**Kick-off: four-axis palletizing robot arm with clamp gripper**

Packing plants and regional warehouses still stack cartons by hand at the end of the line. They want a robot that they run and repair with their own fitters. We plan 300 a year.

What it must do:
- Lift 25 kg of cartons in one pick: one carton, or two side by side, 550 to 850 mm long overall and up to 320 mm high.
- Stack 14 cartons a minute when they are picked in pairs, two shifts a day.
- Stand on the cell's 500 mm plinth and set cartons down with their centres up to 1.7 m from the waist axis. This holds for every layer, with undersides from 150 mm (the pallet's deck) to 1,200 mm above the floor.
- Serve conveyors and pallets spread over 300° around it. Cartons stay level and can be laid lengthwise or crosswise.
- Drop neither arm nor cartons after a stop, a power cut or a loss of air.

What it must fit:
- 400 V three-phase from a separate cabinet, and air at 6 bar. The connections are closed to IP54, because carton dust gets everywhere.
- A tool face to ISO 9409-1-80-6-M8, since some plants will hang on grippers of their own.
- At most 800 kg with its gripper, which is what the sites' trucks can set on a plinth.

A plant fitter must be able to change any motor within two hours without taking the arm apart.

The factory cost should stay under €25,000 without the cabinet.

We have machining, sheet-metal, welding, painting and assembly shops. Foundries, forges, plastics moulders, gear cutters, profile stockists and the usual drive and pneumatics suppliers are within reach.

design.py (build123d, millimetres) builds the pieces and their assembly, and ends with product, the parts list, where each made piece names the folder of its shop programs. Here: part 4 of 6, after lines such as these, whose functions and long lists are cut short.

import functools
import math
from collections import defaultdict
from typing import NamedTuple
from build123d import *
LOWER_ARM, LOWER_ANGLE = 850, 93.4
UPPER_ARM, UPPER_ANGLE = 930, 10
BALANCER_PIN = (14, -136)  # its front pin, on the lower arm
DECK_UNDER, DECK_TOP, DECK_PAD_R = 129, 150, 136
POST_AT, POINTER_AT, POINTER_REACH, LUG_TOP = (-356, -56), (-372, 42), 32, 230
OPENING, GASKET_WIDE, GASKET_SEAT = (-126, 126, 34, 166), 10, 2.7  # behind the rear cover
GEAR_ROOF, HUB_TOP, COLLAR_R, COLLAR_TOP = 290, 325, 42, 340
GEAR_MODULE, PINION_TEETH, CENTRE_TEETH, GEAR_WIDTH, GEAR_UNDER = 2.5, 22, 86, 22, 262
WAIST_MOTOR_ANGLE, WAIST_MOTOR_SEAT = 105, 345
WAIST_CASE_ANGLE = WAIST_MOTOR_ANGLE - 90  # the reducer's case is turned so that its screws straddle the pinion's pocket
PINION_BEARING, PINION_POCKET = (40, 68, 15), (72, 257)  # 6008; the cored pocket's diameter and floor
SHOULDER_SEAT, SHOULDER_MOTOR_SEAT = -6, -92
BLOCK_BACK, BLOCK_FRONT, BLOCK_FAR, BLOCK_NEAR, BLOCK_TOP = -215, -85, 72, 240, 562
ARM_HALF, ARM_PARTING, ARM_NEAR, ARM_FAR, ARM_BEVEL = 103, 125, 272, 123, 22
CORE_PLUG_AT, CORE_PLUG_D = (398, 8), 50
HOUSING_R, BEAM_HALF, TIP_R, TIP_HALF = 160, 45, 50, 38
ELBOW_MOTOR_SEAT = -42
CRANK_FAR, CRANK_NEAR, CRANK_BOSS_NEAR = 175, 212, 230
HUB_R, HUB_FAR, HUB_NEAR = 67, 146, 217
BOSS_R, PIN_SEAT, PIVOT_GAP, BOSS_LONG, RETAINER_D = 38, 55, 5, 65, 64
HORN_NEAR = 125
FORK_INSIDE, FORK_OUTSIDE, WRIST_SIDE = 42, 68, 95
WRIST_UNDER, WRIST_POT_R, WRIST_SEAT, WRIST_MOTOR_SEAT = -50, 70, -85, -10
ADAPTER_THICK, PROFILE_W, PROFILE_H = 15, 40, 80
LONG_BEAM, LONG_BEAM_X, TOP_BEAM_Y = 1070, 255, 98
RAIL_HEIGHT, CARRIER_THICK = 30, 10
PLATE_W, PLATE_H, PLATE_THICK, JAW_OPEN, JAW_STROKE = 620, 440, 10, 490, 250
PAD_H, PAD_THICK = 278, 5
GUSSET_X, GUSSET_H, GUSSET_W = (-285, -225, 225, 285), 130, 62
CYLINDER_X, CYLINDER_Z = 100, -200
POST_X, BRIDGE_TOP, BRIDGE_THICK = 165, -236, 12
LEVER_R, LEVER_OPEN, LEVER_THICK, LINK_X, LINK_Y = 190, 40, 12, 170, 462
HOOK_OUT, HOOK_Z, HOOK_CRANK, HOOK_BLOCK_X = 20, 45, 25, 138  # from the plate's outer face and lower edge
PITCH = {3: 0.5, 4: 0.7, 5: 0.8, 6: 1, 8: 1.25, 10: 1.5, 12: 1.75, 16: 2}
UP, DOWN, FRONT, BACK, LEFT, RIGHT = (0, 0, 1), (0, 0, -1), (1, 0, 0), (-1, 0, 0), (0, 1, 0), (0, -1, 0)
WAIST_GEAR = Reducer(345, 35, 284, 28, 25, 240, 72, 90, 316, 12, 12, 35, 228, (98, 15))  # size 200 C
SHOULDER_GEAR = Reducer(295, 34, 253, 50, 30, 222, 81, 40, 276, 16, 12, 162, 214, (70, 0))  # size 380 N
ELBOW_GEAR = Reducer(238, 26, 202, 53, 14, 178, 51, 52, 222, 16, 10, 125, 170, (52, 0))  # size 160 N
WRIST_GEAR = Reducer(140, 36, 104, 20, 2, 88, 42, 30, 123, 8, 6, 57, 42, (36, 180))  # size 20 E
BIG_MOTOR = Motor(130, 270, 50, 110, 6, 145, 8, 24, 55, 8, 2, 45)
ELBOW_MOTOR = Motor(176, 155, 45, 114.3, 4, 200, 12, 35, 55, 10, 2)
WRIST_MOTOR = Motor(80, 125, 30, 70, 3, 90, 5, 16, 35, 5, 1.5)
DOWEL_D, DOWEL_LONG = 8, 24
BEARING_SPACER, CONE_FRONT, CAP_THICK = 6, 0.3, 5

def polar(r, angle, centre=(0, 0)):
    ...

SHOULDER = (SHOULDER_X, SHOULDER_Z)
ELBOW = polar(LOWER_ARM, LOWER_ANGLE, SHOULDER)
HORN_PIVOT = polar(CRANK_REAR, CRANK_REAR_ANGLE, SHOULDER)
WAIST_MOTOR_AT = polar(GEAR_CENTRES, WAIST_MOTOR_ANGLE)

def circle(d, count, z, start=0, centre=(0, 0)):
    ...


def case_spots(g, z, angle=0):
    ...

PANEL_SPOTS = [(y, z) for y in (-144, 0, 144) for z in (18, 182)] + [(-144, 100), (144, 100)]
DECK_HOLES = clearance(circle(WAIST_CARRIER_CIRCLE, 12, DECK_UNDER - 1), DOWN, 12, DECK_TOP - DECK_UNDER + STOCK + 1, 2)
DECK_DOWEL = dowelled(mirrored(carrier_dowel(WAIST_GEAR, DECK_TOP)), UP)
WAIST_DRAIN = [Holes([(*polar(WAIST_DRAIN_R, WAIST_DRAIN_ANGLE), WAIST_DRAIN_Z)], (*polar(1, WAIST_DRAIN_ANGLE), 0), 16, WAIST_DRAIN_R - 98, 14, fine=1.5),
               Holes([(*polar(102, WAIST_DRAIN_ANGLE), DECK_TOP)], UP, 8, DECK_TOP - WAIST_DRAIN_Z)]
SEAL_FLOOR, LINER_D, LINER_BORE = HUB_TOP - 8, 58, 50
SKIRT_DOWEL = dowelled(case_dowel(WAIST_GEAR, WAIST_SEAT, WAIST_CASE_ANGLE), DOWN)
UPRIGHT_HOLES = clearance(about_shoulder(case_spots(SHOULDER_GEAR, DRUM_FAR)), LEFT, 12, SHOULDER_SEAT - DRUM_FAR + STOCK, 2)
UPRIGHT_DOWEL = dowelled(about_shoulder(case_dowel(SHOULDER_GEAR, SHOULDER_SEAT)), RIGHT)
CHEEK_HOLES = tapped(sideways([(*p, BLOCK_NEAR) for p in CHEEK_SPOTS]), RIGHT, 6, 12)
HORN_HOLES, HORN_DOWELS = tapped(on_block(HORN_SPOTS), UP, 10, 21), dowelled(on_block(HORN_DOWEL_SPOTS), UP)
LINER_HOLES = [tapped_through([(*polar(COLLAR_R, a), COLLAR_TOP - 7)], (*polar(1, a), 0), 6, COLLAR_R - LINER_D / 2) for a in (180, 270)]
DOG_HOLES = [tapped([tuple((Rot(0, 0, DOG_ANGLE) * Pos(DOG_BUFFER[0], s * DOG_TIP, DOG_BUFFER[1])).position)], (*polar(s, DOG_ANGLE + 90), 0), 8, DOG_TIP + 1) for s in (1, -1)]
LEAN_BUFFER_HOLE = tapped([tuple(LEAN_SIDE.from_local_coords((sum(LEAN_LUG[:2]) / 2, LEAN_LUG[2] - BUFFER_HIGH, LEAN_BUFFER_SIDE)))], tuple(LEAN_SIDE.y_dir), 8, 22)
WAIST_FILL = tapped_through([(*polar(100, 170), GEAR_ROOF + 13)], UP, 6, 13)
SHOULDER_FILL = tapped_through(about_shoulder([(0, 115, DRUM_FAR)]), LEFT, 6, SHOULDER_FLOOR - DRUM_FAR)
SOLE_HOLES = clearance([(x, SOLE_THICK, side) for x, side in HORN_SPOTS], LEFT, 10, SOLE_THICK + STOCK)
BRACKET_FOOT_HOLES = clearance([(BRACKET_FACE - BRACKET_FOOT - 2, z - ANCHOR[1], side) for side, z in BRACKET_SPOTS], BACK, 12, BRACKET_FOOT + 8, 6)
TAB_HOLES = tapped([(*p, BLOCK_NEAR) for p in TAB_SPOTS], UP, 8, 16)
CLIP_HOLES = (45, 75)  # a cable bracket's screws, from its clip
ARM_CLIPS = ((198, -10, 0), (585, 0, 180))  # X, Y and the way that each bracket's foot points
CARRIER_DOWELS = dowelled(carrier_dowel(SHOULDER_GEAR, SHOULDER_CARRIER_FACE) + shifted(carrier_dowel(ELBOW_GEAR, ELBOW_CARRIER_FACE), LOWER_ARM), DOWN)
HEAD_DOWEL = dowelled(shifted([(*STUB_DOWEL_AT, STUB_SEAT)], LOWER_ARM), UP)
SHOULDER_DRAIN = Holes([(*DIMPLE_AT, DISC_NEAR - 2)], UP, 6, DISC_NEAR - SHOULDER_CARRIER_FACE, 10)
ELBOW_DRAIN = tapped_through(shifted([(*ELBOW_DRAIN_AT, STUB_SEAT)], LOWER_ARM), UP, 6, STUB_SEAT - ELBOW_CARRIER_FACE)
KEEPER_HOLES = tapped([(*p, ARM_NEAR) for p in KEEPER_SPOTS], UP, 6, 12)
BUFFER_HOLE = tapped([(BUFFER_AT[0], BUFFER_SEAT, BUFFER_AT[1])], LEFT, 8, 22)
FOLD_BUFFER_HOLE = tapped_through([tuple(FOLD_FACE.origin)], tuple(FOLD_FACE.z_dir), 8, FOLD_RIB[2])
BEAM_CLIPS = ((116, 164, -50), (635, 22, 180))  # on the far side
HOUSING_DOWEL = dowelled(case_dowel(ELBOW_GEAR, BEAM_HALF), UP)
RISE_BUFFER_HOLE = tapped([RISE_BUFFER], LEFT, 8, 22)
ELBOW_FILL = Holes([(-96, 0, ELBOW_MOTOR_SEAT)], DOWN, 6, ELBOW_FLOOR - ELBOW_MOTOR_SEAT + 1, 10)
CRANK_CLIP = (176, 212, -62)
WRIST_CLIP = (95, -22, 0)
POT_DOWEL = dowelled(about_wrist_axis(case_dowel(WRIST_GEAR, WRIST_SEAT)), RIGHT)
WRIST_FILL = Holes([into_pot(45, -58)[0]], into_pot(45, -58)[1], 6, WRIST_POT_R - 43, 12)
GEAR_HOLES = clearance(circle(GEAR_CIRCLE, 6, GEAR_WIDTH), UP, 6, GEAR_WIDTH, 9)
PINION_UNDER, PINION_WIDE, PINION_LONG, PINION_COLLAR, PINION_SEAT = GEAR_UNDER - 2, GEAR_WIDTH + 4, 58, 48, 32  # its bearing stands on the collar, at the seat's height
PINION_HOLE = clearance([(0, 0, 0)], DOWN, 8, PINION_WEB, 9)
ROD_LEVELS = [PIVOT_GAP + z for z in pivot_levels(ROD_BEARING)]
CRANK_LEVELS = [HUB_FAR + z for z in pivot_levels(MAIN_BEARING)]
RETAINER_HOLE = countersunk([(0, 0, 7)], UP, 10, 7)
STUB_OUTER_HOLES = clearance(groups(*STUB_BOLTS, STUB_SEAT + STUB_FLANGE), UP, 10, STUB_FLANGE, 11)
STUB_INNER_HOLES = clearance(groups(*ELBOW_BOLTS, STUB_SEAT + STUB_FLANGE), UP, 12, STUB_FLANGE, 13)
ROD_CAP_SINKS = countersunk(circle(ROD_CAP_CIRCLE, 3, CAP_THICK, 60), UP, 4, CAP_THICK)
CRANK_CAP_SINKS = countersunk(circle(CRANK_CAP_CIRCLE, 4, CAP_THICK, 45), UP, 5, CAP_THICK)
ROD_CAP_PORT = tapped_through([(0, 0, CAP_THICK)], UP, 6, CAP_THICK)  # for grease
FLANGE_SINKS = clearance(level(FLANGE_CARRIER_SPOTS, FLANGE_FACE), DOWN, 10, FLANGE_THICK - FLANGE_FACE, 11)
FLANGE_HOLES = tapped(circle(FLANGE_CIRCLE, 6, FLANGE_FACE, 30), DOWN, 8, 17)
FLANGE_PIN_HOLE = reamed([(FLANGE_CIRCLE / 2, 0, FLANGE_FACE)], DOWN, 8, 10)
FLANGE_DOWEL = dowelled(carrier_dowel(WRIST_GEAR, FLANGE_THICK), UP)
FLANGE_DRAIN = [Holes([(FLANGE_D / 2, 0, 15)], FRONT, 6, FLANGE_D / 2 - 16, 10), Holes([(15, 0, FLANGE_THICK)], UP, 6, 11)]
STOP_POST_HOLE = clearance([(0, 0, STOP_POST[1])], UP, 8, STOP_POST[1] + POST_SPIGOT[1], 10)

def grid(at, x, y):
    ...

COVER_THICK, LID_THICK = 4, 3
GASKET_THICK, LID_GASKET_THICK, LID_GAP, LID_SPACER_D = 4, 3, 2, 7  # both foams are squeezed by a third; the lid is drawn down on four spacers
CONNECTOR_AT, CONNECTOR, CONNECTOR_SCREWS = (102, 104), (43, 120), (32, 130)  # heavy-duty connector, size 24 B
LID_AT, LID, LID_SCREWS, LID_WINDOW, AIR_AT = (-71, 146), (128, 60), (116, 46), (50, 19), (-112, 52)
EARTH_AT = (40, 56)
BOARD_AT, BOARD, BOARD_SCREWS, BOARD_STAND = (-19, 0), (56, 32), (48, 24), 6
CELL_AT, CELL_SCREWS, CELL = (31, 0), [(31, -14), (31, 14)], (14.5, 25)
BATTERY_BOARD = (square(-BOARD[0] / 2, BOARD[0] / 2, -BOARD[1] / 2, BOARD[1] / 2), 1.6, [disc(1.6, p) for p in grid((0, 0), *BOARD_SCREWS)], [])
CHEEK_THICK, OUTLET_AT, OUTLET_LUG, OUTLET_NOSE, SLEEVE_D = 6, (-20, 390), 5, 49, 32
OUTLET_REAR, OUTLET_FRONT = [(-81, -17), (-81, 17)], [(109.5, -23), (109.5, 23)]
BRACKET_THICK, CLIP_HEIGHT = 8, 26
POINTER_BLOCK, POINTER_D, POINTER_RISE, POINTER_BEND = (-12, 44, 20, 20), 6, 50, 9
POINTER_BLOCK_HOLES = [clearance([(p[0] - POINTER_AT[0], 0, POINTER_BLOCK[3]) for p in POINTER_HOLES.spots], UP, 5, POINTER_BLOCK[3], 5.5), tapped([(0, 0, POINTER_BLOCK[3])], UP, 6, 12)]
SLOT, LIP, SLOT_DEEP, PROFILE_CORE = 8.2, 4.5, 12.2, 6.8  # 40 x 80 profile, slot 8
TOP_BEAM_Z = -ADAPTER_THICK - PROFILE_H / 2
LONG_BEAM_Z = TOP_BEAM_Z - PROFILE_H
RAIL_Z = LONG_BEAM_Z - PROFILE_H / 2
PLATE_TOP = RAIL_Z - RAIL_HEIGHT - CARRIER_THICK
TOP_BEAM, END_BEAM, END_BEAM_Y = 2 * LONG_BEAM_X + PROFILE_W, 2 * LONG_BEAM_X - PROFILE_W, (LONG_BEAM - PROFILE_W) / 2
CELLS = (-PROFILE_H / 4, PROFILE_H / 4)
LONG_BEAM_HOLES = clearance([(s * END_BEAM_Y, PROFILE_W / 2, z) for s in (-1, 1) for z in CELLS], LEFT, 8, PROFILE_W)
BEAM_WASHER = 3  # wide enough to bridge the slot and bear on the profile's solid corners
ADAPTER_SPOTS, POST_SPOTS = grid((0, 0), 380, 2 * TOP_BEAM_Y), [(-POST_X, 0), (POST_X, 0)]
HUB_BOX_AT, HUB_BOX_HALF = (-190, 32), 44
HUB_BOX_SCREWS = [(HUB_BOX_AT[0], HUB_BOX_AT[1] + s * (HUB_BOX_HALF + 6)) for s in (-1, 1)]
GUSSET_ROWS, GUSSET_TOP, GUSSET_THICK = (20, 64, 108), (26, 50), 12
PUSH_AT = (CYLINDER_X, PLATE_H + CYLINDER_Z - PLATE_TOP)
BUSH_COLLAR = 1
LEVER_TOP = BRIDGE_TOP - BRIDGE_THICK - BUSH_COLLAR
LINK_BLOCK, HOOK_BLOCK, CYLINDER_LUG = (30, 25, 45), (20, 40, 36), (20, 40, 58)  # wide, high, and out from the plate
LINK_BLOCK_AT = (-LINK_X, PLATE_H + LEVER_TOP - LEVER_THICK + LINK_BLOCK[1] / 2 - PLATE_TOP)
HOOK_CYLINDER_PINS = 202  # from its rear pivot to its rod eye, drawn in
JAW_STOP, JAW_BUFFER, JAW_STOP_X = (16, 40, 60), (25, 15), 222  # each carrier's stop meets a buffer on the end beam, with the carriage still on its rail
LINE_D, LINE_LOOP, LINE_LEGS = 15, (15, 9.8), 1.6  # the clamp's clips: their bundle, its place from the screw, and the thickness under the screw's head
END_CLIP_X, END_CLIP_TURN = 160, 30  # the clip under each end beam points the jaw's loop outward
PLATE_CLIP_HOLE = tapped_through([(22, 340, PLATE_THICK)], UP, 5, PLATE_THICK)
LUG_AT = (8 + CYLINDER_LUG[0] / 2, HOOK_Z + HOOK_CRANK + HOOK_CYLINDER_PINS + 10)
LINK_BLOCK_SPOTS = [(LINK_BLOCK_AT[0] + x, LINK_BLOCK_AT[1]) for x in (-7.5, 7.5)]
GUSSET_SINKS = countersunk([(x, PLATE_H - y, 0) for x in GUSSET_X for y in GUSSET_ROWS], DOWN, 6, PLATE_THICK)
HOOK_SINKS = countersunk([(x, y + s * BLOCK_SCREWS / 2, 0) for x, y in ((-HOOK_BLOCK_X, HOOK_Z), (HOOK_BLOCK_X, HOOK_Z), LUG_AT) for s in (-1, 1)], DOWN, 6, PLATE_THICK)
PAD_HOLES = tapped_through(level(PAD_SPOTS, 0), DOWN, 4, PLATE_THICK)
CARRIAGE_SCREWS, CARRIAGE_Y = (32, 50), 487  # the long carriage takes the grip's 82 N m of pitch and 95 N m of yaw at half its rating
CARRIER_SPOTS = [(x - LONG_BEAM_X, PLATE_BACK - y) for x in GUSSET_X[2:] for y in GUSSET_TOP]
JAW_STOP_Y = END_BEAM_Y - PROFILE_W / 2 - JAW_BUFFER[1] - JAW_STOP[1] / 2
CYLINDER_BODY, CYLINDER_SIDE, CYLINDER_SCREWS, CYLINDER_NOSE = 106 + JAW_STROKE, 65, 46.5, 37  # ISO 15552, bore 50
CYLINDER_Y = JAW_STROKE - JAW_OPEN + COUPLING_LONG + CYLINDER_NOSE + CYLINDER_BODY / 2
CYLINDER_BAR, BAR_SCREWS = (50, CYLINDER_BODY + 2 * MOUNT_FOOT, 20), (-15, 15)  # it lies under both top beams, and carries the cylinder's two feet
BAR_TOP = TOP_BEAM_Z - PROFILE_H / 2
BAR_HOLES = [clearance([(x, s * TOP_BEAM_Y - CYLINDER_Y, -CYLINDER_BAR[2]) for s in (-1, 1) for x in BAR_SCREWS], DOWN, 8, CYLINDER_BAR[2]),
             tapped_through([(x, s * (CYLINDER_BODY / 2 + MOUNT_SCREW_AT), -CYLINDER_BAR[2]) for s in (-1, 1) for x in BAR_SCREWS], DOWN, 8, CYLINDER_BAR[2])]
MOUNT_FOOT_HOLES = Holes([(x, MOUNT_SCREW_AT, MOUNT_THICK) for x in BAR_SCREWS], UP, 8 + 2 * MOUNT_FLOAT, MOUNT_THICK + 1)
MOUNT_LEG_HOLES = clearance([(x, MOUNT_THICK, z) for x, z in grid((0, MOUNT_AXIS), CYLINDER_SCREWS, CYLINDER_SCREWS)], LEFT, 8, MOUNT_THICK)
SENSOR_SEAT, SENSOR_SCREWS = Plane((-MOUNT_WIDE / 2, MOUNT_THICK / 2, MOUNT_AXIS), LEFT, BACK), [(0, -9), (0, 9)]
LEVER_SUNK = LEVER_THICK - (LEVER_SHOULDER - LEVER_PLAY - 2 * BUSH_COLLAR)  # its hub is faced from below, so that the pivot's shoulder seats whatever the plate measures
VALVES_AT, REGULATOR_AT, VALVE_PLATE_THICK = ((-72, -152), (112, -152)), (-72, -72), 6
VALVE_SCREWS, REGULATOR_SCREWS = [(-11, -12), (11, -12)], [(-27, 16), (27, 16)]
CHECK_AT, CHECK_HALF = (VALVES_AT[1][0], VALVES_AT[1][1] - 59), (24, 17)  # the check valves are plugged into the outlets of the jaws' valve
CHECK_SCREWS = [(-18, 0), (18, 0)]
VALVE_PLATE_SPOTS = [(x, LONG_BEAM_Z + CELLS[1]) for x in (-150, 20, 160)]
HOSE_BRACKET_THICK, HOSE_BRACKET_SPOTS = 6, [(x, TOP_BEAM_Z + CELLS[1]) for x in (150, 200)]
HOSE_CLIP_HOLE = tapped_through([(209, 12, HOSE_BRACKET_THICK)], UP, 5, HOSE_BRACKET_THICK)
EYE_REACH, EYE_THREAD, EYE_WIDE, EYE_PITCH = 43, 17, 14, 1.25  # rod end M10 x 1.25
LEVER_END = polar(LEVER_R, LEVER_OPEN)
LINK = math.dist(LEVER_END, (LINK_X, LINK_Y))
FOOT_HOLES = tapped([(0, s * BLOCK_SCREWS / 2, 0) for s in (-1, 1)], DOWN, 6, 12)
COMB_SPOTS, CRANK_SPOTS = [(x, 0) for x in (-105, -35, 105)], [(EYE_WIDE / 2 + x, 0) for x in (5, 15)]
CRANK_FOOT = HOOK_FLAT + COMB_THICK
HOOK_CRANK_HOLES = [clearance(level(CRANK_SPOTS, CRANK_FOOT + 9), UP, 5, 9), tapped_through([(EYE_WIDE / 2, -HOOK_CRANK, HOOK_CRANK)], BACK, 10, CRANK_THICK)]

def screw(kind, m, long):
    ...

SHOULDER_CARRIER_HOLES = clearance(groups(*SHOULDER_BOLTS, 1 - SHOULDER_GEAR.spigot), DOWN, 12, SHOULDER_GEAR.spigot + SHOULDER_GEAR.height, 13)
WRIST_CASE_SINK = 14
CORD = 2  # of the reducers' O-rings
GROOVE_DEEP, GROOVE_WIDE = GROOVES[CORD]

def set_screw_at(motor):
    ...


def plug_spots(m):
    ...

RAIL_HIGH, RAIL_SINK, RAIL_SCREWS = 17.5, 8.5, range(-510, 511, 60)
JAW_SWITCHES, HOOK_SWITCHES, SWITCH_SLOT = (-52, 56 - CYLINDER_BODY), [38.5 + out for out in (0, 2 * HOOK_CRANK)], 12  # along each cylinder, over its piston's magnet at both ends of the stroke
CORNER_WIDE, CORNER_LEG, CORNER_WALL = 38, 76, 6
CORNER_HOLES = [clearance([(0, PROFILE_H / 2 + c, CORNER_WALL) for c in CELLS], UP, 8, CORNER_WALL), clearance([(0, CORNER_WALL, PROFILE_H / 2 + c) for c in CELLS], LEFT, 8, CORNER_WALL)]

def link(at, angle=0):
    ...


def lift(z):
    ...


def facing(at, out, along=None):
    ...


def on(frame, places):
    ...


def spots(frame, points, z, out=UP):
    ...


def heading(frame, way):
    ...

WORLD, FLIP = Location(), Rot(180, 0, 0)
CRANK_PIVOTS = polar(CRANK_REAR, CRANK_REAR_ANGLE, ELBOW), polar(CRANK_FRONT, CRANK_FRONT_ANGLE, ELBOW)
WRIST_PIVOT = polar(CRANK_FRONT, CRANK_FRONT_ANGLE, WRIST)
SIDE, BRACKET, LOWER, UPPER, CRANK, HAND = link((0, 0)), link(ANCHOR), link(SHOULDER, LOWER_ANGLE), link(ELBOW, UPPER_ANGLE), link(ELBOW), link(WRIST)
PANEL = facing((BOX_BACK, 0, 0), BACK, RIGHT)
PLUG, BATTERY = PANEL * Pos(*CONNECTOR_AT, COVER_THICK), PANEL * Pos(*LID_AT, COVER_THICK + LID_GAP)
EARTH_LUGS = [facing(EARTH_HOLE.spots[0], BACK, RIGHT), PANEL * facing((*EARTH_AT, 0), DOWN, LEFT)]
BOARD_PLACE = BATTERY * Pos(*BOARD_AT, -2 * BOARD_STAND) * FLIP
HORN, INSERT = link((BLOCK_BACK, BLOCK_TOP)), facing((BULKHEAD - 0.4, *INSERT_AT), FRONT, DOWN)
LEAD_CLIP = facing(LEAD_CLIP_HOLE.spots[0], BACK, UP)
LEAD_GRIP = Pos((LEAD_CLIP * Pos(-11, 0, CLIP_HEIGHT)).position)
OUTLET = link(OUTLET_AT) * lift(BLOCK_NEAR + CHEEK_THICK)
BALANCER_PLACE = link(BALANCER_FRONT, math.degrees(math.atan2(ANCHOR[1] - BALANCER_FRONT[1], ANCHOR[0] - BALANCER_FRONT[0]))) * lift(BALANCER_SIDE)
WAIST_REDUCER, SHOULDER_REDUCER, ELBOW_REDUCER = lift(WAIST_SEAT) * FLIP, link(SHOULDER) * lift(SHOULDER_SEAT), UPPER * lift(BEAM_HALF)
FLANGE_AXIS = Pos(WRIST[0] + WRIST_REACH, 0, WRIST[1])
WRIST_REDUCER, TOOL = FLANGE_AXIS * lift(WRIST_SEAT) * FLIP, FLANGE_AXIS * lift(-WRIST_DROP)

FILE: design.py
GEAR_PHASE, PINION_PHASE = Rot(0, 0, WAIST_MOTOR_ANGLE), Pos(*WAIST_MOTOR_AT) * Rot(0, 0, WAIST_MOTOR_ANGLE + 180 / PINION_TEETH)
MOTORS = {"waist": Pos(*WAIST_MOTOR_AT, WAIST_MOTOR_SEAT) * Rot(0, 0, 90) * FLIP, "shoulder": link(SHOULDER) * lift(SHOULDER_MOTOR_SEAT),
          "elbow": UPPER * lift(ELBOW_MOTOR_SEAT) * Rot(0, 0, -90), "flange": FLANGE_AXIS * lift(WRIST_MOTOR_SEAT) * Rot(0, 0, -90) * FLIP}
CLIPS = [("lower arm", LOWER * Pos(x, y, ARM_NEAR) * Rot(0, 0, a)) for x, y, a in ARM_CLIPS] + [("crank", CRANK * Pos(*CRANK_CLIP[:2], CRANK_NEAR) * Rot(0, 0, CRANK_CLIP[2]))]
CLIPS += [("upper arm", UPPER * Pos(x, y, -BEAM_HALF) * Rot(0, 0, a) * FLIP) for x, y, a in BEAM_CLIPS] + [("wrist", HAND * Pos(*WRIST_CLIP[:2], -WRIST_POT_R - 2) * FLIP)]
JAW_SIDES = {"near jaw": TOOL, "far jaw": TOOL * Rot(0, 0, 180)}
JAWS = {jaw: side * facing((0, -JAW_OPEN, PLATE_TOP - PLATE_H), RIGHT, FRONT) for jaw, side in JAW_SIDES.items()}
HOOK_NAMES = {"near jaw": "hook", "far jaw": "far hook"}
HOOKS = {jaw: at * facing((0, HOOK_Z, PLATE_THICK + HOOK_OUT), LEFT, FRONT) for jaw, at in JAWS.items()}
HOOK_EYE, HOOK_CYLINDER = facing((0, -HOOK_CRANK, HOOK_CRANK), FRONT, UP), facing((0, -HOOK_CRANK, HOOK_CRANK + HOOK_CYLINDER_PINS), DOWN, BACK)  # from a hook's shaft
JAW_CYLINDER = TOOL * facing((CYLINDER_X, CYLINDER_Y - CYLINDER_BODY / 2, CYLINDER_Z), RIGHT, FRONT)
JAW_SWITCH_PLACES = [JAW_CYLINDER * facing((6.5 - CYLINDER_SIDE / 2, SWITCH_SLOT, z), BACK, LEFT) for z in JAW_SWITCHES]
BAR = TOOL * Pos(CYLINDER_X, CYLINDER_Y, BAR_TOP)
MOUNTS = [BAR * facing((0, s * CYLINDER_BODY / 2, -CYLINDER_BAR[2]), DOWN, (-s, 0, 0)) for s in (-1, 1)]
SENSOR = MOUNTS[0] * SENSOR_SEAT.location
CORNERS = {s: [TOOL * Pos(x, s * (TOP_BEAM_Y - PROFILE_W / 2), BAR_TOP) * Rot(0, 0, 90 + 90 * s) for x in (-LONG_BEAM_X, LONG_BEAM_X)] for s in (-1, 1)}
HOOK_SWITCH_PLACES = [HOOK_CYLINDER * lift(z) * Rot(0, 0, 140) for z in HOOK_SWITCHES]
VALVES = TOOL * facing((-LONG_BEAM_X - PROFILE_W / 2, 0, 0), BACK, RIGHT)
CHECK, HOSE_STAND = VALVES * Pos(*CHECK_AT, VALVE_PLATE_THICK), TOOL * facing((0, TOP_BEAM_Y + PROFILE_W / 2, 0), LEFT, BACK)
# Each hook's lines are clipped inside a long beam, under the end beam and to the plate; the near one's first cross the frame along a top beam.
TOP_CLIPS = [TOOL * facing((x, PROFILE_W / 2 - TOP_BEAM_Y, TOP_BEAM_Z + CELLS[0]), LEFT, BACK) for x in (-150, 110)]
LONG_CLIPS = {jaw: [side * facing((LONG_BEAM_X - PROFILE_W / 2, y, LONG_BEAM_Z + CELLS[1]), BACK, LEFT) for y in (-170, -320)] for jaw, side in JAW_SIDES.items()}
END_CLIPS = {jaw: side * facing((END_CLIP_X, -END_BEAM_Y, RAIL_Z), DOWN, (*polar(1, END_CLIP_TURN), 0)) for jaw, side in JAW_SIDES.items()}
PLATE_CLIPS = {jaw: at * facing(PLATE_CLIP_HOLE.spots[0], UP, RIGHT) for jaw, at in JAWS.items()}
HOSE_CLIP = HOSE_STAND * Pos(HOSE_CLIP_HOLE.spots[0])
RAILS = [TOOL * Pos(s * LONG_BEAM_X, 0, RAIL_Z) * Rot(0, 0, 90) * FLIP for s in (-1, 1)]
LINK_Z = LEVER_TOP - LEVER_THICK - EYE_WIDE / 2
LINKS = {jaw: side * facing((-LEVER_END[0], -LEVER_END[1], LINK_Z), UP, (LEVER_END[0] - LINK_X, LEVER_END[1] - LINK_Y, 0)) for jaw, side in JAW_SIDES.items()}

# ---------------------------------------------------------------- screws: standard, thread, length and finish
# All go in with thread locker. Those of the reducers are class 12.9, and are sealed with liquid gasket where they lie inside an O-ring.
CAP, BUTTON, SUNK, SET = "ISO4762", "ISO7380", "ISO10642", "ISO4026"
ORANGE, BLACK, ZINC, BRIGHT = "#ee8f10 paint", "blackened steel", "zinc steel", "stainless steel"
SCREWS = {
    "Centre gear screw": (CAP, 6, 20, BLACK), "Waist case screw": (CAP, 12, 55, BLACK), "Deck screw": (CAP, 12, 40, BLACK), "Motor screw": (CAP, 8, 25, BLACK), "Pinion screw": (CAP, 8, 35, BLACK), "Set screw": (SET, 6, 6, BLACK),
    "Elbow motor screw": (CAP, 12, 30, BLACK), "Liner screw": (SET, 6, 16, BLACK), "Horn screw": (CAP, 10, 40, ORANGE), "Flange carrier screw": (CAP, 10, 35, BLACK), "Cap plug": (SET, 6, 6, ORANGE),
    "Shoulder carrier screw": (CAP, 12, 140, BLACK), "Shoulder case screw": (CAP, 12, 90, BLACK), "Elbow case screw": (CAP, 10, 50, BLACK), "Elbow carrier screw": (CAP, 12, 50, ORANGE), "Stub screw": (CAP, 10, 30, ORANGE),
    "Wrist case screw": (CAP, 6, 40, ZINC), "Wrist motor screw": (CAP, 5, 25, ZINC), "Flange screw": (CAP, 8, 25, BLACK), "Rod cap screw": (SUNK, 4, 12, ORANGE), "Crank cap screw": (SUNK, 5, 12, ORANGE),
    "Retainer screw": (SUNK, 10, 30, ORANGE), "Anchor screw": (CAP, 12, 35, ZINC), "Keeper screw": (CAP, 6, 16, BLACK), "Cheek screw": (BUTTON, 6, 16, ORANGE), "Tab screw": (CAP, 8, 20, ZINC),
    "Outlet screw": (CAP, 5, 10, ZINC), "Long outlet screw": (CAP, 5, 55, ZINC), "Cover screw": (CAP, 6, 16, ZINC), "Connector screw": (CAP, 4, 8, ZINC), "Lid screw": (CAP, 4, 10, ZINC), "Earth screw": (CAP, 6, 12, ZINC), "Earth stud": (BUTTON, 6, 12, ZINC), "Board screw": (BUTTON, 3, 8, BLACK),
    "Post screw": (CAP, 8, 110, ORANGE), "Pointer screw": (CAP, 5, 25, ZINC), "Bracket screw": (CAP, 8, 16, BLACK),
    "End beam screw": (BUTTON, 8, 65, BRIGHT), "Top beam screw": (BUTTON, 8, 16, BRIGHT), "Adapter screw": (CAP, 8, 25, BRIGHT), "Rail screw": (CAP, 5, 20, BLACK), "Mount screw": (CAP, 8, 30, BRIGHT), "Cylinder screw": (CAP, 8, 25, BRIGHT), "Piston screw": (CAP, 10, 25, BRIGHT),
    "Clamp screw": (CAP, 10, 30, BRIGHT), "Bridge post screw": (CAP, 10, 35, BRIGHT), "Bridge screw": (SUNK, 10, 30, BRIGHT), "Eye screw": (CAP, 10, 25, BRIGHT), "Plate screw": (SUNK, 6, 20, BRIGHT), "Carrier screw": (CAP, 6, 20, BRIGHT),
    "Carriage screw": (CAP, 5, 16, BRIGHT), "Pad screw": (SUNK, 4, 12, BRIGHT), "Comb screw": (CAP, 5, 16, BRIGHT), "Hook crank screw": (CAP, 5, 25, BRIGHT), "Valve plate screw": (BUTTON, 8, 16, BRIGHT),
    "Valve screw": (CAP, 4, 30, BRIGHT), "Fitting screw": (CAP, 4, 10, BRIGHT), "Sensor screw": (CAP, 4, 16, BRIGHT), "Clip screw": (BUTTON, 5, 10, BRIGHT),
}
SEATED = -0.05  # a countersunk head, under its face


def bolt(name):
    return screw(*SCREWS[name][:3])


# ---------------------------------------------------------------- order of assembly: each step enters its copies, with their places and bodies
PLACES, BODIES, JOINS = defaultdict(list), defaultdict(list, base=[]), []
MOTOR_FITTINGS = {BIG_MOTOR: ("Motor O-ring", "Shaft key", "Motor screw"), ELBOW_MOTOR: ("Elbow motor O-ring", "Elbow shaft key", "Elbow motor screw"), WRIST_MOTOR: ("Small motor O-ring", "Small shaft key", "Wrist motor screw")}


def enter(body, name, *places):
    names = [f"{name}-{len(PLACES[name]) + k + 1}" for k in range(len(places))]
    PLACES[name] += places
    BODIES[body] += names
    return names


def put(body, name, places, way=UP, travel=60, pressed_in=None):
    """Steps that bring the copies in along a direction of their own."""
    places, steps = places if isinstance(places, list) else [places], {}
    for copy, place in zip(enter(body, name, *places), places):
        steps.setdefault(tuple(heading(place, way)), []).append(copy)
        if pressed_in:
            JOINS.append([copy, pressed_in, "press"])
    return [{"put": names, "from": list(side), "travel": travel} for side, names in steps.items()]


def screw_in(body, name, places):
    return put(body, name, places, UP, SCREWS[name][2] + 25)


def lowered(steps, drop):
    """The copies come down by this much before their last move."""
    return [{"put": step["put"], "path": [[v * step["travel"] for v in step["from"]], [0, 0, drop]]} for step in steps]


def unit(side, travel, *parts):
    """One step for the parts (body, name, places) of a bought unit."""
    return [{"put": [copy for part in parts for copy in enter(*part)], "from": list(side), "travel": travel}]


def group(name, steps, side, travel):
    return [{"group": name, "steps": steps}, {"put": ["@" + name], "from": list(side), "travel": travel}]


def last(name, but=0):
    return f"{name}-{len(PLACES[name]) - but}"


def plug_places(m):
    return [facing(p, LEFT, BACK) for p in plug_spots(m)]


def input_gear(axis, name, m):
    at, turning = MOTORS[axis], f"{axis} rotor"
    return put(turning, name, at, UP, 70) + screw_in(turning, "Set screw", at * facing((-m.shaft_d / 2 - 5.99, 0, set_screw_at(m)), BACK))


def pinion_steps():
    """The bearing is pressed on the pinion and kept by its circlip; its outer ring slides in the turntable's bore, so that the motor's own bearing locates the shaft."""
    at, turning = PINION_PHASE * lift(PINION_UNDER), "waist rotor"
    bearing = at * lift(PINION_SEAT)
    steps = put(turning, "Waist pinion", at) + unit(UP, 60, ("turntable", "Pinion bearing outer ring", bearing), (turning, "Pinion bearing inner ring", bearing)) + put(turning, "Circlip", bearing * lift(PINION_BEARING[2]), UP, 40)
    JOINS.extend([["Pinion bearing inner ring-1", "Waist pinion-1", "press"], ["Circlip-1", "Waist pinion-1", "snap"]])
    return group("waist pinion", steps, DOWN, 70) + screw_in(turning, "Pinion screw", on(at, PINION_HOLE.places(-PINION_HOLE.counterbore[1])))


def motor(axis, body, size, m, gear_steps, rotor=None):
    """A motor is given its O-ring, key and gear on the bench, and goes in with them."""
    at, turning = MOTORS[axis], f"{axis} rotor"
    rotor = rotor or at
    steps = unit(UP, 100, (body, f"{size} motor frame", at), (body, f"{size} motor stator", at), (turning, f"{size} motor rotor", rotor), (body, f"{size} motor bearing", at * lift(-2), at * lift(12 - m.body)),
                 (body, f"{size} motor brake", at), (body, f"{size} motor encoder", at), (body, f"{size} motor plug", *on(at, plug_places(m))))
    o_ring, key, screws = MOTOR_FITTINGS[m]
    steps += put(body, o_ring, at, UP, 70) + put(turning, key, rotor, FRONT, 20) + gear_steps
    return group(f"{axis} motor", steps, heading(at, DOWN), 220) + put(body, screws, spots(at, circle(m.circle, 4, 0, 45), -12, DOWN), UP, m.body + m.cap + 80)


def reducer(name, case, carrier, side, *more):
    """case and carrier: the body and the place of each."""
    return unit(side, 100, (case[0], f"{name} reducer case", case[1]), (case[0], f"{name} reducer seal", case[1]), (carrier[0], f"{name} reducer carrier", carrier[1]), *more)


def face_ring(body, name, g, at):
    """The O-ring in the face of a reducer's carrier."""
    return put(body, name, at * lift(g.height - GROOVE_DEEP), UP, 20)


def in_holes(body, name, frame, holes, proud=0):
    return put(body, name, on(frame, holes.places(proud)), UP, 40)


def dowels(body, frame, holes):
    return in_holes(body, "Dowel", frame, holes, -DOWEL_LONG / 2)


def taper_bearing(size, housing, shaft, place, side):
    return unit(side, 80, (housing, f"{size} bearing cup", place), (shaft, f"{size} bearing cone", place))


def bearing_stack(size, housing, shaft, cone_spacer, at, levels):
    """Seal, bearing, the spacers of cups and cones, and the second bearing go into a housing from its open end."""
    side = heading(at, UP)
    return (put(housing, f"{size} seal", at * lift(levels[0]), UP, 80, f"{housing.capitalize()}-1") + taper_bearing(size, housing, shaft, at * lift(levels[3]) * FLIP, side) + put(housing, f"{size} spacer", at * lift(levels[3]))
            + put(shaft, cone_spacer, at * lift(levels[3] + BEARING_SPACER / 2)) + taper_bearing(size, housing, shaft, at * lift(levels[3] + BEARING_SPACER), side))


def pin_rod(body, host, at):
    """The pin slips through the rod's bearings into its boss; it is held by its hexagon and drawn tight before the cap goes on."""
    back, cap = at * lift(-PIN_SEAT) * FLIP, at * lift(PIVOT_GAP + BOSS_LONG)
    steps = put(host, "Rod pin", at, UP, 140) + put(host, "Pin retainer", back, UP, 35) + screw_in(host, "Retainer screw", on(back, RETAINER_HOLE.places(SEATED)))
    return steps + put(body, "Rod cap", cap, UP, 30) + screw_in(body, "Rod cap screw", on(cap, ROD_CAP_SINKS.places(SEATED))) + screw_in(body, "Cap plug", on(cap, ROD_CAP_PORT.places()))


def slot_nuts(along, travel, places):
    """Nuts slide into a beam's slots from its end, the farthest first; places, by thread, are on the beam's face."""
    nuts = sorted(((m, place) for m in places for place in places[m]), key=lambda nut: round(nut[1].position.dot(Vector(along))))
    return [step for m, place in nuts for step in put("clamp", f"Slot nut M{m}", facing((place * lift(-LIP)).position, heading(place, UP), along), FRONT, travel)]


def line_clips(body, places):
    return put(body, "Line clip", places, UP, 20) + screw_in(body, "Clip screw", [place * lift(LINE_LEGS) for place in places])


def waist_steps():
    gear, case = GEAR_PHASE * lift(GEAR_UNDER), Rot(0, 0, WAIST_CASE_ANGLE) * WAIST_REDUCER
    drive = reducer("Waist", ("turntable", case), ("base", WAIST_REDUCER), UP, ("centre gear", "Waist input sleeve", GEAR_PHASE))
    drive += put("centre gear", "Centre gear", gear) + screw_in("centre gear", "Centre gear screw", on(gear, GEAR_HOLES.places(-9))) + put("turntable", "Waist O-ring", WAIST_REDUCER, DOWN, 100)
    drive += face_ring("base", "Waist face O-ring", WAIST_GEAR, WAIST_REDUCER)
    bearing = lift(GEAR_ROOF + 2)
    table = put("turntable", "Turntable", WORLD) + put("turntable", "Tube seal", lift(SEAL_FLOOR) * FLIP, UP, 110, "Turntable-1")
    table += unit(DOWN, 100, ("turntable", "Sleeve bearing outer ring", bearing), ("centre gear", "Sleeve bearing inner ring", bearing)) + dowels("turntable", WORLD, SKIRT_DOWEL)
    table += group("waist reducer", drive, DOWN, 120) + screw_in("turntable", "Waist case screw", spots(case, case_spots(WAIST_GEAR, 0), WAIST_GEAR.flange))
    JOINS.extend([["Sleeve bearing outer ring-1", "Turntable-1", "press"], ["Sleeve bearing inner ring-1", "Waist input sleeve-1", "press"]])
    block = Pos(*POINTER_AT, LUG_TOP)
    steps = put("base", "Base", WORLD) + put("base", "Pointer block", block) + screw_in("base", "Pointer screw", on(block, POINTER_BLOCK_HOLES[0].places(-5.5)))
    steps += put("base", "Cable tube", lift(DECK_TOP), UP, 120, "Base-1") + dowels("base", WORLD, DECK_DOWEL) + group("turntable", table, UP, 220) + screw_in("base", "Deck screw", DECK_HOLES.places(-2))
    liner_screws = [h.places(SCREWS["Liner screw"][2] - COLLAR_R + LINER_D / 2 - 0.01)[0] for h in LINER_HOLES]
    steps += put("turntable", "Tube liner", WORLD, UP, 230) + lowered(put("turntable", "Liner screw", liner_screws, UP, 85), 600)
    steps += in_holes("turntable", "Grease nipple", WORLD, WAIST_FILL) + in_holes("turntable", "Grease nipple", WORLD, SHOULDER_FILL) + in_holes("base", "Sump plug", WORLD, WAIST_DRAIN[0], -10)
    steps += [step for hole in (LEAN_BUFFER_HOLE, *DOG_HOLES) for step in in_holes("turntable", "Buffer", WORLD, hole)]
    steps += put("turntable", "Cable clip", LEAD_CLIP, UP, 20) + put("turntable", "Clip insert", LEAD_GRIP, UP, 30)
    JOINS.append(["Clip insert-1", last("Cable clip"), "clamp"])
    steps += dowels("turntable", WORLD, HORN_DOWELS) + put("turntable", "Horn", HORN, LEFT) + screw_in("turntable", "Horn screw", on(HORN, SOLE_HOLES.places()))
    return steps + motor("waist", "turntable", "Main", BIG_MOTOR, pinion_steps(), PINION_PHASE * lift(WAIST_MOTOR_SEAT) * FLIP)


def shoulder_steps():
    carrier = LOWER * lift(SHOULDER_SEAT)
    gear = reducer("Shoulder", ("turntable", SHOULDER_REDUCER), ("lower arm", carrier), LEFT) + face_ring("lower arm", "Arm face O-ring", SHOULDER_GEAR, carrier)
    arm = put("lower arm", "Lower arm", LOWER) + dowels("lower arm", LOWER, CARRIER_DOWELS) + group("shoulder reducer", gear, LEFT, 100)
    arm += screw_in("lower arm", "Shoulder carrier screw", on(carrier, SHOULDER_CARRIER_HOLES.places(-13))) + put("turntable", "Shoulder O-ring", SHOULDER_REDUCER, DOWN)
    arm += in_holes("lower arm", "Buffer", LOWER, BUFFER_HOLE) + in_holes("lower arm", "Drain plug", LOWER, SHOULDER_DRAIN) + in_holes("lower arm", "Drain plug", LOWER, ELBOW_DRAIN)
    arm += put("lower arm", "Core plug", LOWER * Pos(*CORE_PLUG_AT, ARM_NEAR), UP, 20)
    JOINS.append(["Core plug-1", "Lower arm-1", "snap"])
    steps = dowels("turntable", WORLD, UPRIGHT_DOWEL) + group("lower arm", arm, RIGHT, 300) + screw_in("turntable", "Shoulder case screw", UPRIGHT_HOLES.places(-2))
    return steps + motor("shoulder", "turntable", "Main", BIG_MOTOR, input_gear("shoulder", "Shoulder input gear", BIG_MOTOR))


def elbow_steps():
    stub = link(ELBOW, LOWER_ANGLE)
    arm = put("upper arm", "Upper arm", UPPER) + put("upper arm", "Elbow O-ring", ELBOW_REDUCER, UP, 20) + dowels("upper arm", UPPER, HOUSING_DOWEL)
    arm += reducer("Elbow", ("upper arm", ELBOW_REDUCER), ("lower arm", stub * lift(BEAM_HALF)), RIGHT) + screw_in("upper arm", "Elbow case screw", spots(ELBOW_REDUCER, case_spots(ELBOW_GEAR, 0), ELBOW_GEAR.flange))
    arm += in_holes("upper arm", "Grease nipple", UPPER, ELBOW_FILL) + in_holes("upper arm", "Buffer", UPPER, RISE_BUFFER_HOLE) + face_ring("lower arm", "Elbow face O-ring", ELBOW_GEAR, ELBOW_REDUCER)
    for side in (HAND, HAND * FLIP):
        arm += put("wrist", "Cone spacer", side) if side is not HAND else []
        arm += taper_bearing("Main", "upper arm", "wrist", side * lift(BEARING_SPACER), heading(side, UP))
        JOINS.append([last("Main bearing cup"), "Upper arm-1", "press"])
        arm += put("upper arm", "Wrist seal", side * lift(TIP_HALF) * FLIP, DOWN, 20, "Upper arm-1")
    arm += put("wrist", "Wrist sleeve", HAND * FLIP, UP, 30)
    steps = in_holes("lower arm", "Buffer", LOWER, FOLD_BUFFER_HOLE)
    steps += group("upper arm", arm, LEFT, 120) + dowels("lower arm", LOWER, HEAD_DOWEL) + put("lower arm", "Crank stub", stub) + screw_in("lower arm", "Elbow carrier screw", on(stub, STUB_INNER_HOLES.places(-13)))
    return steps + screw_in("lower arm", "Stub screw", on(stub, STUB_OUTER_HOLES.places(-11))) + motor("elbow", "upper arm", "Elbow", ELBOW_MOTOR, input_gear("elbow", "Elbow input gear", ELBOW_MOTOR))

def wrist_steps():
    hand = put("wrist", "Wrist", HAND) + put("wrist", "Wrist O-ring", WRIST_REDUCER, UP, 20) + dowels("wrist", HAND, POT_DOWEL) + reducer("Wrist", ("wrist", WRIST_REDUCER), ("clamp", WRIST_REDUCER), DOWN)
    hand += screw_in("wrist", "Wrist case screw", spots(WRIST_REDUCER, case_spots(WRIST_GEAR, 0), WRIST_GEAR.flange - WRIST_CASE_SINK)) + in_holes("wrist", "Grease nipple", HAND, WRIST_FILL)
    flange = put("clamp", "Tool flange", TOOL) + dowels("clamp", TOOL, FLANGE_DOWEL) + in_holes("clamp", "Drain plug", TOOL, FLANGE_DRAIN[0])
    hand += face_ring("clamp", "Wrist face O-ring", WRIST_GEAR, WRIST_REDUCER) + group("tool flange", flange, DOWN, 60) + screw_in("clamp", "Flange carrier screw", on(TOOL, FLANGE_SINKS.places(-11)))
    hand += motor("flange", "wrist", "Wrist", WRIST_MOTOR, input_gear("flange", "Wrist input gear", WRIST_MOTOR))
    return group("wrist", hand, FRONT, 200) + put("wrist", "Wrist shaft", HAND * FLIP, DOWN, 180) + put("wrist", "Main nut", HAND * FLIP * lift(FORK_OUTSIDE), UP, 30)


def linkage_steps():
    """The crank goes on its stub first. Each rod then slides in edgewise with its bearings, and gets its pins one at a time."""
    rear = [("turntable", link(HORN_PIVOT, LOWER_ANGLE) * lift(HORN_NEAR)), ("crank", link(CRANK_PIVOTS[0], LOWER_ANGLE) * lift(CRANK_FAR) * FLIP)]
    upper = [("wrist", link(WRIST_PIVOT, UPPER_ANGLE) * lift(HORN_NEAR)), ("crank", link(CRANK_PIVOTS[1], UPPER_ANGLE) * lift(CRANK_FAR) * FLIP)]
    cap = CRANK * lift(HUB_NEAR)
    steps = group("crank", put("crank", "Crank", CRANK) + bearing_stack("Main", "crank", "lower arm", "Crank cone spacer", CRANK, CRANK_LEVELS), RIGHT, 180)
    steps += put("lower arm", "Main nut", CRANK * lift(CRANK_LEVELS[5])) + put("crank", "Crank cap", cap) + screw_in("crank", "Crank cap screw", on(cap, CRANK_CAP_SINKS.places(SEATED)))
    for body, place, side, ends in (("rear rod", link(HORN_PIVOT, LOWER_ANGLE), BACK, rear), ("upper rod", link(CRANK_PIVOTS[1], UPPER_ANGLE), UP, upper)):
        bench = put(body, body.capitalize(), place)
        for host, at in ends:
            bench += bearing_stack("Rod", body, host, "Rod cone spacer", at, ROD_LEVELS) + put(host, "Rod sleeve", at, DOWN, 25)
        steps += group(body, bench, side, 150) + [step for host, at in ends for step in pin_rod(body, host, at)]
    return steps


def balancer_steps():
    """The gas spring goes in empty, and is charged once both its pins are kept."""
    steps = unit(heading(BALANCER_PLACE, BACK), 950, ("balancer barrel", "Balancer barrel", BALANCER_PLACE), ("balancer rod", "Balancer rod", BALANCER_PLACE))
    steps += put("lower arm", "Front pin", LOWER * Pos(*BALANCER_PIN, ARM_NEAR) * FLIP, DOWN, 200) + put("lower arm", "Pin keeper", LOWER * lift(ARM_NEAR))
    steps += screw_in("lower arm", "Keeper screw", on(LOWER, KEEPER_HOLES.places(BRACKET_THICK))) + put("turntable", "Anchor bracket", BRACKET, BACK, 120)
    steps += screw_in("turntable", "Anchor screw", on(BRACKET, BRACKET_FOOT_HOLES.places(-6))) + put("turntable", "Rear pin", BRACKET * lift(BLOCK_NEAR) * FLIP, DOWN, 150)
    steps += put("turntable", "Cheek plate", SIDE * lift(BLOCK_NEAR)) + screw_in("turntable", "Cheek screw", CHEEK_HOLES.places(CHEEK_THICK)) + screw_in("turntable", "Tab screw", on(BRACKET, TAB_HOLES.places(CHEEK_THICK)))
    steps += put("turntable", "Grommet", OUTLET * lift(-CHEEK_THICK), UP, 20)
    JOINS.append(["Grommet-1", "Cheek plate-1", "snap"])
    return steps + put("turntable", "Cable outlet", OUTLET) + screw_in("turntable", "Outlet screw", spots(OUTLET, OUTLET_REAR, OUTLET_LUG)) + screw_in("turntable", "Long outlet screw", spots(OUTLET, OUTLET_FRONT, OUTLET_NOSE))


def fitting_steps():
    stands = grid(BOARD_AT, *BOARD_SCREWS)
    lid = put("base", "Battery lid", BATTERY) + put("base", "Standoff", spots(BATTERY, stands, 0, DOWN)) + put("base", "Cell holder", BATTERY * Pos(*CELL_AT) * FLIP)
    lid += screw_in("base", "Board screw", spots(BATTERY, stands + CELL_SCREWS, LID_THICK)) + put("base", "Battery board", BOARD_PLACE) + screw_in("base", "Board screw", spots(BOARD_PLACE, grid((0, 0), *BOARD_SCREWS), BATTERY_BOARD[1]))
    lid += put("base", "Cell", BATTERY * facing((CELL_AT[0] - CELL[1] / 2, CELL_AT[1], -12), FRONT, UP), BACK, 30)
    JOINS.extend([["Cell-1", "Cell holder-1", "snap"], ["Cable insert-1", "Base-1", "press"]])
    cover = put("base", "Rear cover", PANEL) + screw_in("base", "Earth stud", spots(PANEL, [EARTH_AT], COVER_THICK)) + put("base", "Earth lug", EARTH_LUGS[1], UP, 20) + put("base", "Earth nut", EARTH_LUGS[1] * lift(1), UP, 20)
    steps = put("base", "Cable insert", INSERT, UP, 25) + put("base", "Earth lug", EARTH_LUGS[0], UP, 20) + screw_in("base", "Earth screw", EARTH_LUGS[0] * lift(1))
    steps += put("base", "Cover gasket", PANEL * lift(-(GASKET_SEAT + GASKET_THICK) / 2)) + group("rear cover", cover, BACK, 60) + screw_in("base", "Cover screw", spots(PANEL, PANEL_SPOTS, COVER_THICK))
    steps += put("base", "Connector housing", PLUG) + screw_in("base", "Connector screw", spots(PLUG, grid((0, 0), *CONNECTOR_SCREWS), 4)) + put("base", "Connector hood", PLUG)
    steps += put("base", "Air inlet", PANEL * Pos(*AIR_AT, COVER_THICK)) + put("base", "Lid gasket", BATTERY * lift(-(LID_GAP + LID_GASKET_THICK) / 2)) + put("base", "Lid spacer", spots(BATTERY, grid((0, 0), *LID_SCREWS), -LID_GAP), UP, 20)
    steps += group("battery lid", lid, BACK, 60) + screw_in("base", "Lid screw", spots(BATTERY, grid((0, 0), *LID_SCREWS), LID_THICK))
    steps += put("base", "Pointer", Pos(*POINTER_AT, LUG_TOP + POINTER_BLOCK[3]), UP, 20)
    steps += put("base", "Stop post", Pos(*POST_AT, LUG_TOP)) + screw_in("base", "Post screw", on(Pos(*POST_AT, LUG_TOP), STOP_POST_HOLE.places(-10)))
    for body, at in CLIPS:
        steps += put(body, "Cable bracket", at, UP, 20) + screw_in(body, "Bracket screw", spots(at, [(s, 0) for s in CLIP_HOLES], BRACKET_THICK)) + put(body, "Cable clip", at * lift(BRACKET_THICK), UP, 20)
    return steps


def top_beam_steps(s):
    """A top beam is given its slot nuts, its two corner brackets, and its clips or the hose bracket on the bench."""
    steps, y = put("clamp", "Top beam", TOOL * Pos(0, s * TOP_BEAM_Y, TOP_BEAM_Z)), s * TOP_BEAM_Y
    screws = [p for corner in CORNERS[s] for p in on(corner, CORNER_HOLES[1].places())]
    nuts = spots(TOOL, [p for p in ADAPTER_SPOTS if p[1] == y], -ADAPTER_THICK) + spots(BAR, [(x, y - CYLINDER_Y) for x in BAR_SCREWS], 0, DOWN) + [p * lift(-CORNER_WALL) for p in screws]
    if s < 0:
        steps += slot_nuts(FRONT, TOP_BEAM, {8: nuts, 5: TOP_CLIPS}) + line_clips("clamp", TOP_CLIPS)
    else:
        steps += slot_nuts(FRONT, TOP_BEAM, {8: nuts + spots(HOSE_STAND, HOSE_BRACKET_SPOTS, 0)}) + put("clamp", "Hose bracket", HOSE_STAND)
        steps += screw_in("clamp", "Top beam screw", spots(HOSE_STAND, HOSE_BRACKET_SPOTS, HOSE_BRACKET_THICK)) + line_clips("clamp", [HOSE_CLIP])
    return group(f"top beam {len(PLACES['Top beam'])}", steps + put("clamp", "Corner bracket", CORNERS[s], LEFT, 30) + screw_in("clamp", "Top beam screw", screws), UP, 60)


def end_beam_steps(jaw):
    side = JAW_SIDES[jaw]
    buffers = [side * facing((s * JAW_STOP_X, PROFILE_W / 2 - END_BEAM_Y, LONG_BEAM_Z + CELLS[0]), LEFT) for s in (-1, 1)]
    steps = put("clamp", "End beam", side * Pos(0, -END_BEAM_Y, LONG_BEAM_Z)) + slot_nuts(FRONT, END_BEAM, {8: buffers, 5: [END_CLIPS[jaw]]})
    return group(f"end beam {len(PLACES['End beam'])}", steps + put("clamp", "Jaw buffer", buffers, UP, 20) + line_clips("clamp", [END_CLIPS[jaw]]), UP, 110)


def cylinder_steps():
    """The rear mount is screwed to the cylinder first, and then to the bar wherever its foot has come to lie."""
    (front, rear), rod_end = MOUNTS, JAW_CYLINDER * lift(JAW_STROKE + CYLINDER_NOSE)

    def foot(mount):
        return in_holes("clamp", "Beam washer", mount, MOUNT_FOOT_HOLES) + screw_in("clamp", "Mount screw", on(mount, MOUNT_FOOT_HOLES.places(BEAM_WASHER)))

    steps = put("clamp", "Cylinder bar", BAR, DOWN, 120) + screw_in("clamp", "Mount screw", on(BAR, BAR_HOLES[0].places())) + put("clamp", "Cylinder mount", front, UP, 140) + foot(front)
    steps += unit(LEFT, 720, ("clamp", "Jaw cylinder", JAW_CYLINDER), ("near jaw", "Jaw piston", JAW_CYLINDER * lift(JAW_STROKE)), ("clamp", "Jaw switch", *JAW_SWITCH_PLACES))
    steps += screw_in("clamp", "Cylinder screw", on(front, MOUNT_LEG_HOLES.places())) + put("clamp", "Cylinder mount", rear, LEFT, 360) + screw_in("clamp", "Cylinder screw", on(rear, MOUNT_LEG_HOLES.places())) + foot(rear)
    steps += put("clamp", "Carton sensor", SENSOR) + screw_in("clamp", "Sensor screw", spots(SENSOR, SENSOR_SCREWS, 11))
    return steps + unit(RIGHT, 120, ("near jaw", "Coupling stud", rod_end), ("near jaw", "Coupling housing", rod_end))


def frame_steps():
    """The clamp's frame is built on the bench and bolted to the flange."""
    longs, adapter = [TOOL * Pos(s * LONG_BEAM_X, 0, LONG_BEAM_Z) * Rot(0, 0, -90 * s) for s in (-1, 1)], TOOL * lift(-ADAPTER_THICK)
    feet, clips = [p for s in CORNERS for corner in CORNERS[s] for p in on(corner, CORNER_HOLES[0].places())], [clip for jaw in JAWS for clip in LONG_CLIPS[jaw]]
    nuts = {8: [p * lift(-CORNER_WALL) for p in feet] + spots(VALVES, VALVE_PLATE_SPOTS, 0), 5: [p for rail in RAILS for p in spots(rail, [(x, 0) for x in RAIL_SCREWS], 0)] + clips}
    steps = put("clamp", "Long beam", longs) + slot_nuts(LEFT, LONG_BEAM, nuts) + line_clips("clamp", clips)
    steps += top_beam_steps(-1) + top_beam_steps(1) + screw_in("clamp", "Top beam screw", feet)
    steps += put("clamp", "Adapter plate", adapter) + screw_in("clamp", "Adapter screw", spots(TOOL, ADAPTER_SPOTS, 0)) + put("clamp", "Dowel", on(TOOL, FLANGE_PIN_HOLE.places(1 - FLANGE_PIN_HOLE.depth)), DOWN, 30, "Adapter plate-1")
    steps += put("clamp", "Rail", RAILS) + screw_in("clamp", "Rail screw", [p for rail in RAILS for p in spots(rail, [(x, 0) for x in RAIL_SCREWS], RAIL_HIGH - RAIL_SINK)])
    steps += put("clamp", "Bridge post", spots(TOOL, POST_SPOTS, BRIDGE_TOP), DOWN, 200) + screw_in("clamp", "Bridge post screw", spots(TOOL, POST_SPOTS, 0))
    steps += cylinder_steps() + end_beam_steps("near jaw") + end_beam_steps("far jaw") + [step for beam in longs for step in in_holes("clamp", "Beam washer", beam, LONG_BEAM_HOLES)]
    steps += screw_in("clamp", "End beam screw", [p for beam in longs for p in on(beam, LONG_BEAM_HOLES.places(BEAM_WASHER))])
    steps += put("clamp", "Valve plate", VALVES) + screw_in("clamp", "Valve plate screw", spots(VALVES, VALVE_PLATE_SPOTS, VALVE_PLATE_THICK))
    for at in on(VALVES, [Pos(*p, VALVE_PLATE_THICK) for p in VALVES_AT]):
        steps += unit(BACK, 60, ("clamp", "Valve body", at), ("clamp", "Valve coil", at, at * Rot(0, 0, 180))) + screw_in("clamp", "Valve screw", spots(at, VALVE_SCREWS, 26))
    steps += put("clamp", "Check valve", CHECK, RIGHT, 70) + screw_in("clamp", "Valve screw", spots(CHECK, CHECK_SCREWS, 26))
    regulator = VALVES * Pos(*REGULATOR_AT, VALVE_PLATE_THICK)
    steps += unit(BACK, 60, ("clamp", "Regulator", regulator), ("clamp", "Dump valve", regulator), ("clamp", "Gauge dial", regulator * Pos(0, -6))) + put("clamp", "Signal box", TOOL * Pos(*HUB_BOX_AT))
    steps += screw_in("clamp", "Fitting screw", spots(regulator, REGULATOR_SCREWS, 4) + spots(TOOL, HUB_BOX_SCREWS, 4))
    return group("clamp frame", steps, DOWN, 100) + screw_in("clamp", "Flange screw", spots(adapter, FLANGE_HOLES.spots, 0, DOWN))


def hook_steps(jaw):
    at, hook, body = JAWS[jaw], HOOKS[jaw], HOOK_NAMES[jaw]
    eye, pivot = hook * HOOK_EYE, hook * HOOK_CYLINDER
    steps = put(body, "Hook shaft", hook, RIGHT)
    for s in (-1, 1):
        block = put(jaw, "Hook block", at * Pos(s * HOOK_BLOCK_X, HOOK_Z, PLATE_THICK))
        block += put(jaw, "Hook bush", hook * facing((s * (HOOK_BLOCK_X - HOOK_BLOCK[0] / 2 - 1), 0, 0), (s, 0, 0)), DOWN, 30, last("Hook block"))
        steps += group(f"hook block {len(PLACES['Hook block'])}", block, heading(hook, (s, 0, 0)), 200)
    steps += put(jaw, "Cylinder lug", at * Pos(*LUG_AT, PLATE_THICK)) + screw_in(jaw, "Plate screw", on(at, HOOK_SINKS.places(SEATED)))
    steps += put(body, "Hook comb", hook, UP, 30) + put(body, "Hook crank", hook, UP, 30) + screw_in(body, "Comb screw", spots(hook, COMB_SPOTS, CRANK_FOOT)) + screw_in(body, "Hook crank screw", on(hook, HOOK_CRANK_HOLES[0].places()))
    ram = unit(UP, 60, (f"{body} cylinder", "Hook cylinder", pivot), (f"{body} piston", "Hook piston", pivot), (f"{body} cylinder", "Hook switch", *on(hook, HOOK_SWITCH_PLACES)))
    ram += put(f"{body} piston", "Eye nut", eye * facing((EYE_REACH, 0, 0), FRONT), DOWN, 40)
    JOINS.extend([last("Hook switch", k), last("Hook cylinder"), "press"] for k in (0, 1))  # bands that their own screws draw tight
    ram += unit(DOWN, 40, (f"{body} piston", "Rod eye", eye), (body, "Rod eye ball", eye))
    steps += group(f"{body} cylinder", ram, heading(hook, RIGHT), 70) + put(jaw, "Cylinder pivot", pivot * facing((-8, 0, 0), FRONT), UP, 40)
    return steps + screw_in(body, "Clamp screw", eye * lift(-EYE_WIDE / 2) * FLIP)


def jaw_steps(jaw):
    side, at = JAW_SIDES[jaw], JAWS[jaw]
    carriers, steps = [side * Pos(s * LONG_BEAM_X, -CARRIAGE_Y, PLATE_TOP) for s in (-1, 1)], []
    for carrier in carriers:
        carriage = carrier * lift(CARRIER_THICK + RAIL_HEIGHT) * Rot(0, 0, 90) * FLIP
        steps += put(jaw, "Carriage", carriage, BACK, 100)
    leaf = put(jaw, "Clamp plate", at) + put(jaw, "Gusset", [at * facing((x + GUSSET_THICK / 2, PLATE_H, PLATE_THICK), BACK, UP) for x in GUSSET_X], FRONT) + screw_in(jaw, "Plate screw", on(at, GUSSET_SINKS.places(SEATED)))
    leaf += put(jaw, "Jaw carrier", carriers[0] * lift(CARRIER_THICK) * Rot(0, 180, 0), DOWN) + put(jaw, "Jaw carrier", carriers[1])
    leaf += screw_in(jaw, "Carrier screw", [p for carrier in carriers for p in spots(carrier, CARRIER_SPOTS, CARRIER_THICK)])
    stops = [side * Pos(s * JAW_STOP_X, -JAW_STOP_Y, PLATE_TOP + CARRIER_THICK) for s in (-1, 1)]
    leaf += put(jaw, "Jaw stop", stops) + screw_in(jaw, "Carrier screw", [p for stop in stops for p in on(stop, FOOT_HOLES.places(CARRIER_THICK))])
    leaf += put(jaw, "Link block", at * Pos(*LINK_BLOCK_AT) * Rot(0, 180, 0)) + screw_in(jaw, "Carrier screw", spots(at, LINK_BLOCK_SPOTS, PLATE_THICK))
    leaf += hook_steps(jaw) + line_clips(jaw, [PLATE_CLIPS[jaw]])
    leaf += put(jaw, "Grip pad", at * lift(-PAD_THICK), DOWN) + screw_in(jaw, "Pad screw", on(at, PAD_HOLES.places(PAD_THICK + 0.05)))  # the heads sink flush into the rubber
    steps += group(jaw, leaf, DOWN, 100) + screw_in(jaw, "Carriage screw", [p for carrier in carriers for p in spots(carrier, grid((0, 0), *CARRIAGE_SCREWS), 0, DOWN)])
    return steps + (screw_in(jaw, "Piston screw", spots(at, [PUSH_AT], PLATE_THICK)) if jaw == "near jaw" else [])


def lever_steps():
    """The lever and its two links make the far jaw follow the near one."""
    bridge, at = TOOL * lift(BRIDGE_TOP - BRIDGE_THICK), TOOL * lift(LEVER_TOP - LEVER_THICK) * Rot(0, 0, LEVER_OPEN)
    lever = put("lever", "Lever", at) + put("lever", "Lever bush", [at * lift(LEVER_SUNK - BUSH_COLLAR), at * lift(LEVER_THICK + BUSH_COLLAR) * FLIP], DOWN, 20, "Lever-1")
    steps = put("clamp", "Bridge", bridge, DOWN) + screw_in("clamp", "Bridge screw", spots(bridge, POST_SPOTS, -SEATED, DOWN)) + group("lever", lever, DOWN, 60) + put("clamp", "Lever pivot", bridge * FLIP)
    for jaw, start in LINKS.items():
        body, ends = jaw.replace("jaw", "link"), (("lever", start), (jaw, start * Pos(LINK, 0) * Rot(0, 0, 180)))
        rod_steps = put(body, "Link rod", start * facing((EYE_REACH - EYE_THREAD, 0, 0), FRONT))
        for host, end in ends:
            rod_steps += put(body, "Eye nut", end * facing((EYE_REACH, 0, 0), FRONT), DOWN, 40) + unit(heading(end, BACK), 40, (body, "Rod eye", end), (host, "Rod eye ball", end))
        steps += group(body, rod_steps, DOWN, 40)
        for host, end in ends:
            steps += screw_in(host, "Eye screw", end * lift(-EYE_WIDE / 2) * FLIP)
    return steps


ORDER = waist_steps() + shoulder_steps() + elbow_steps() + wrist_steps() + linkage_steps() + balancer_steps() + fitting_steps() + frame_steps() + jaw_steps("near jaw") + jaw_steps("far jaw") + lever_steps()


# ---------------------------------------------------------------- what each piece is
def made(material, finish, *names):
    return {name: {"folder": name.lower().replace(" ", "_"), "material": material, "finish": finish} for name in names}


def bought(label, material, finish, grams, *threads):
    entry = {"bought": label, "material": material, "finish": finish, "grams": grams}
    return entry | {"threads": [t for some in threads for t in some]} if threads else entry


def thread(male, d, pitch, start, end):
    return [{"male": male, "d": d, "pitch": pitch, "from": list(start), "to": list(end)}]


def threads(points, out, m, deep):
    return [t for p in points for t in thread(False, m, PITCH[m], p, Vector(p) - Vector(out) * deep)]


def threads_of(holes):
    return threads(holes.spots, holes.out, holes.d, holes.tapped)


def o_ring_piece(d, cord=CORD):
    return bought(f"O-ring {round(d - cord)} x {cord}, NBR", "rubber NBR", "black rubber", round(d / 80, 1))
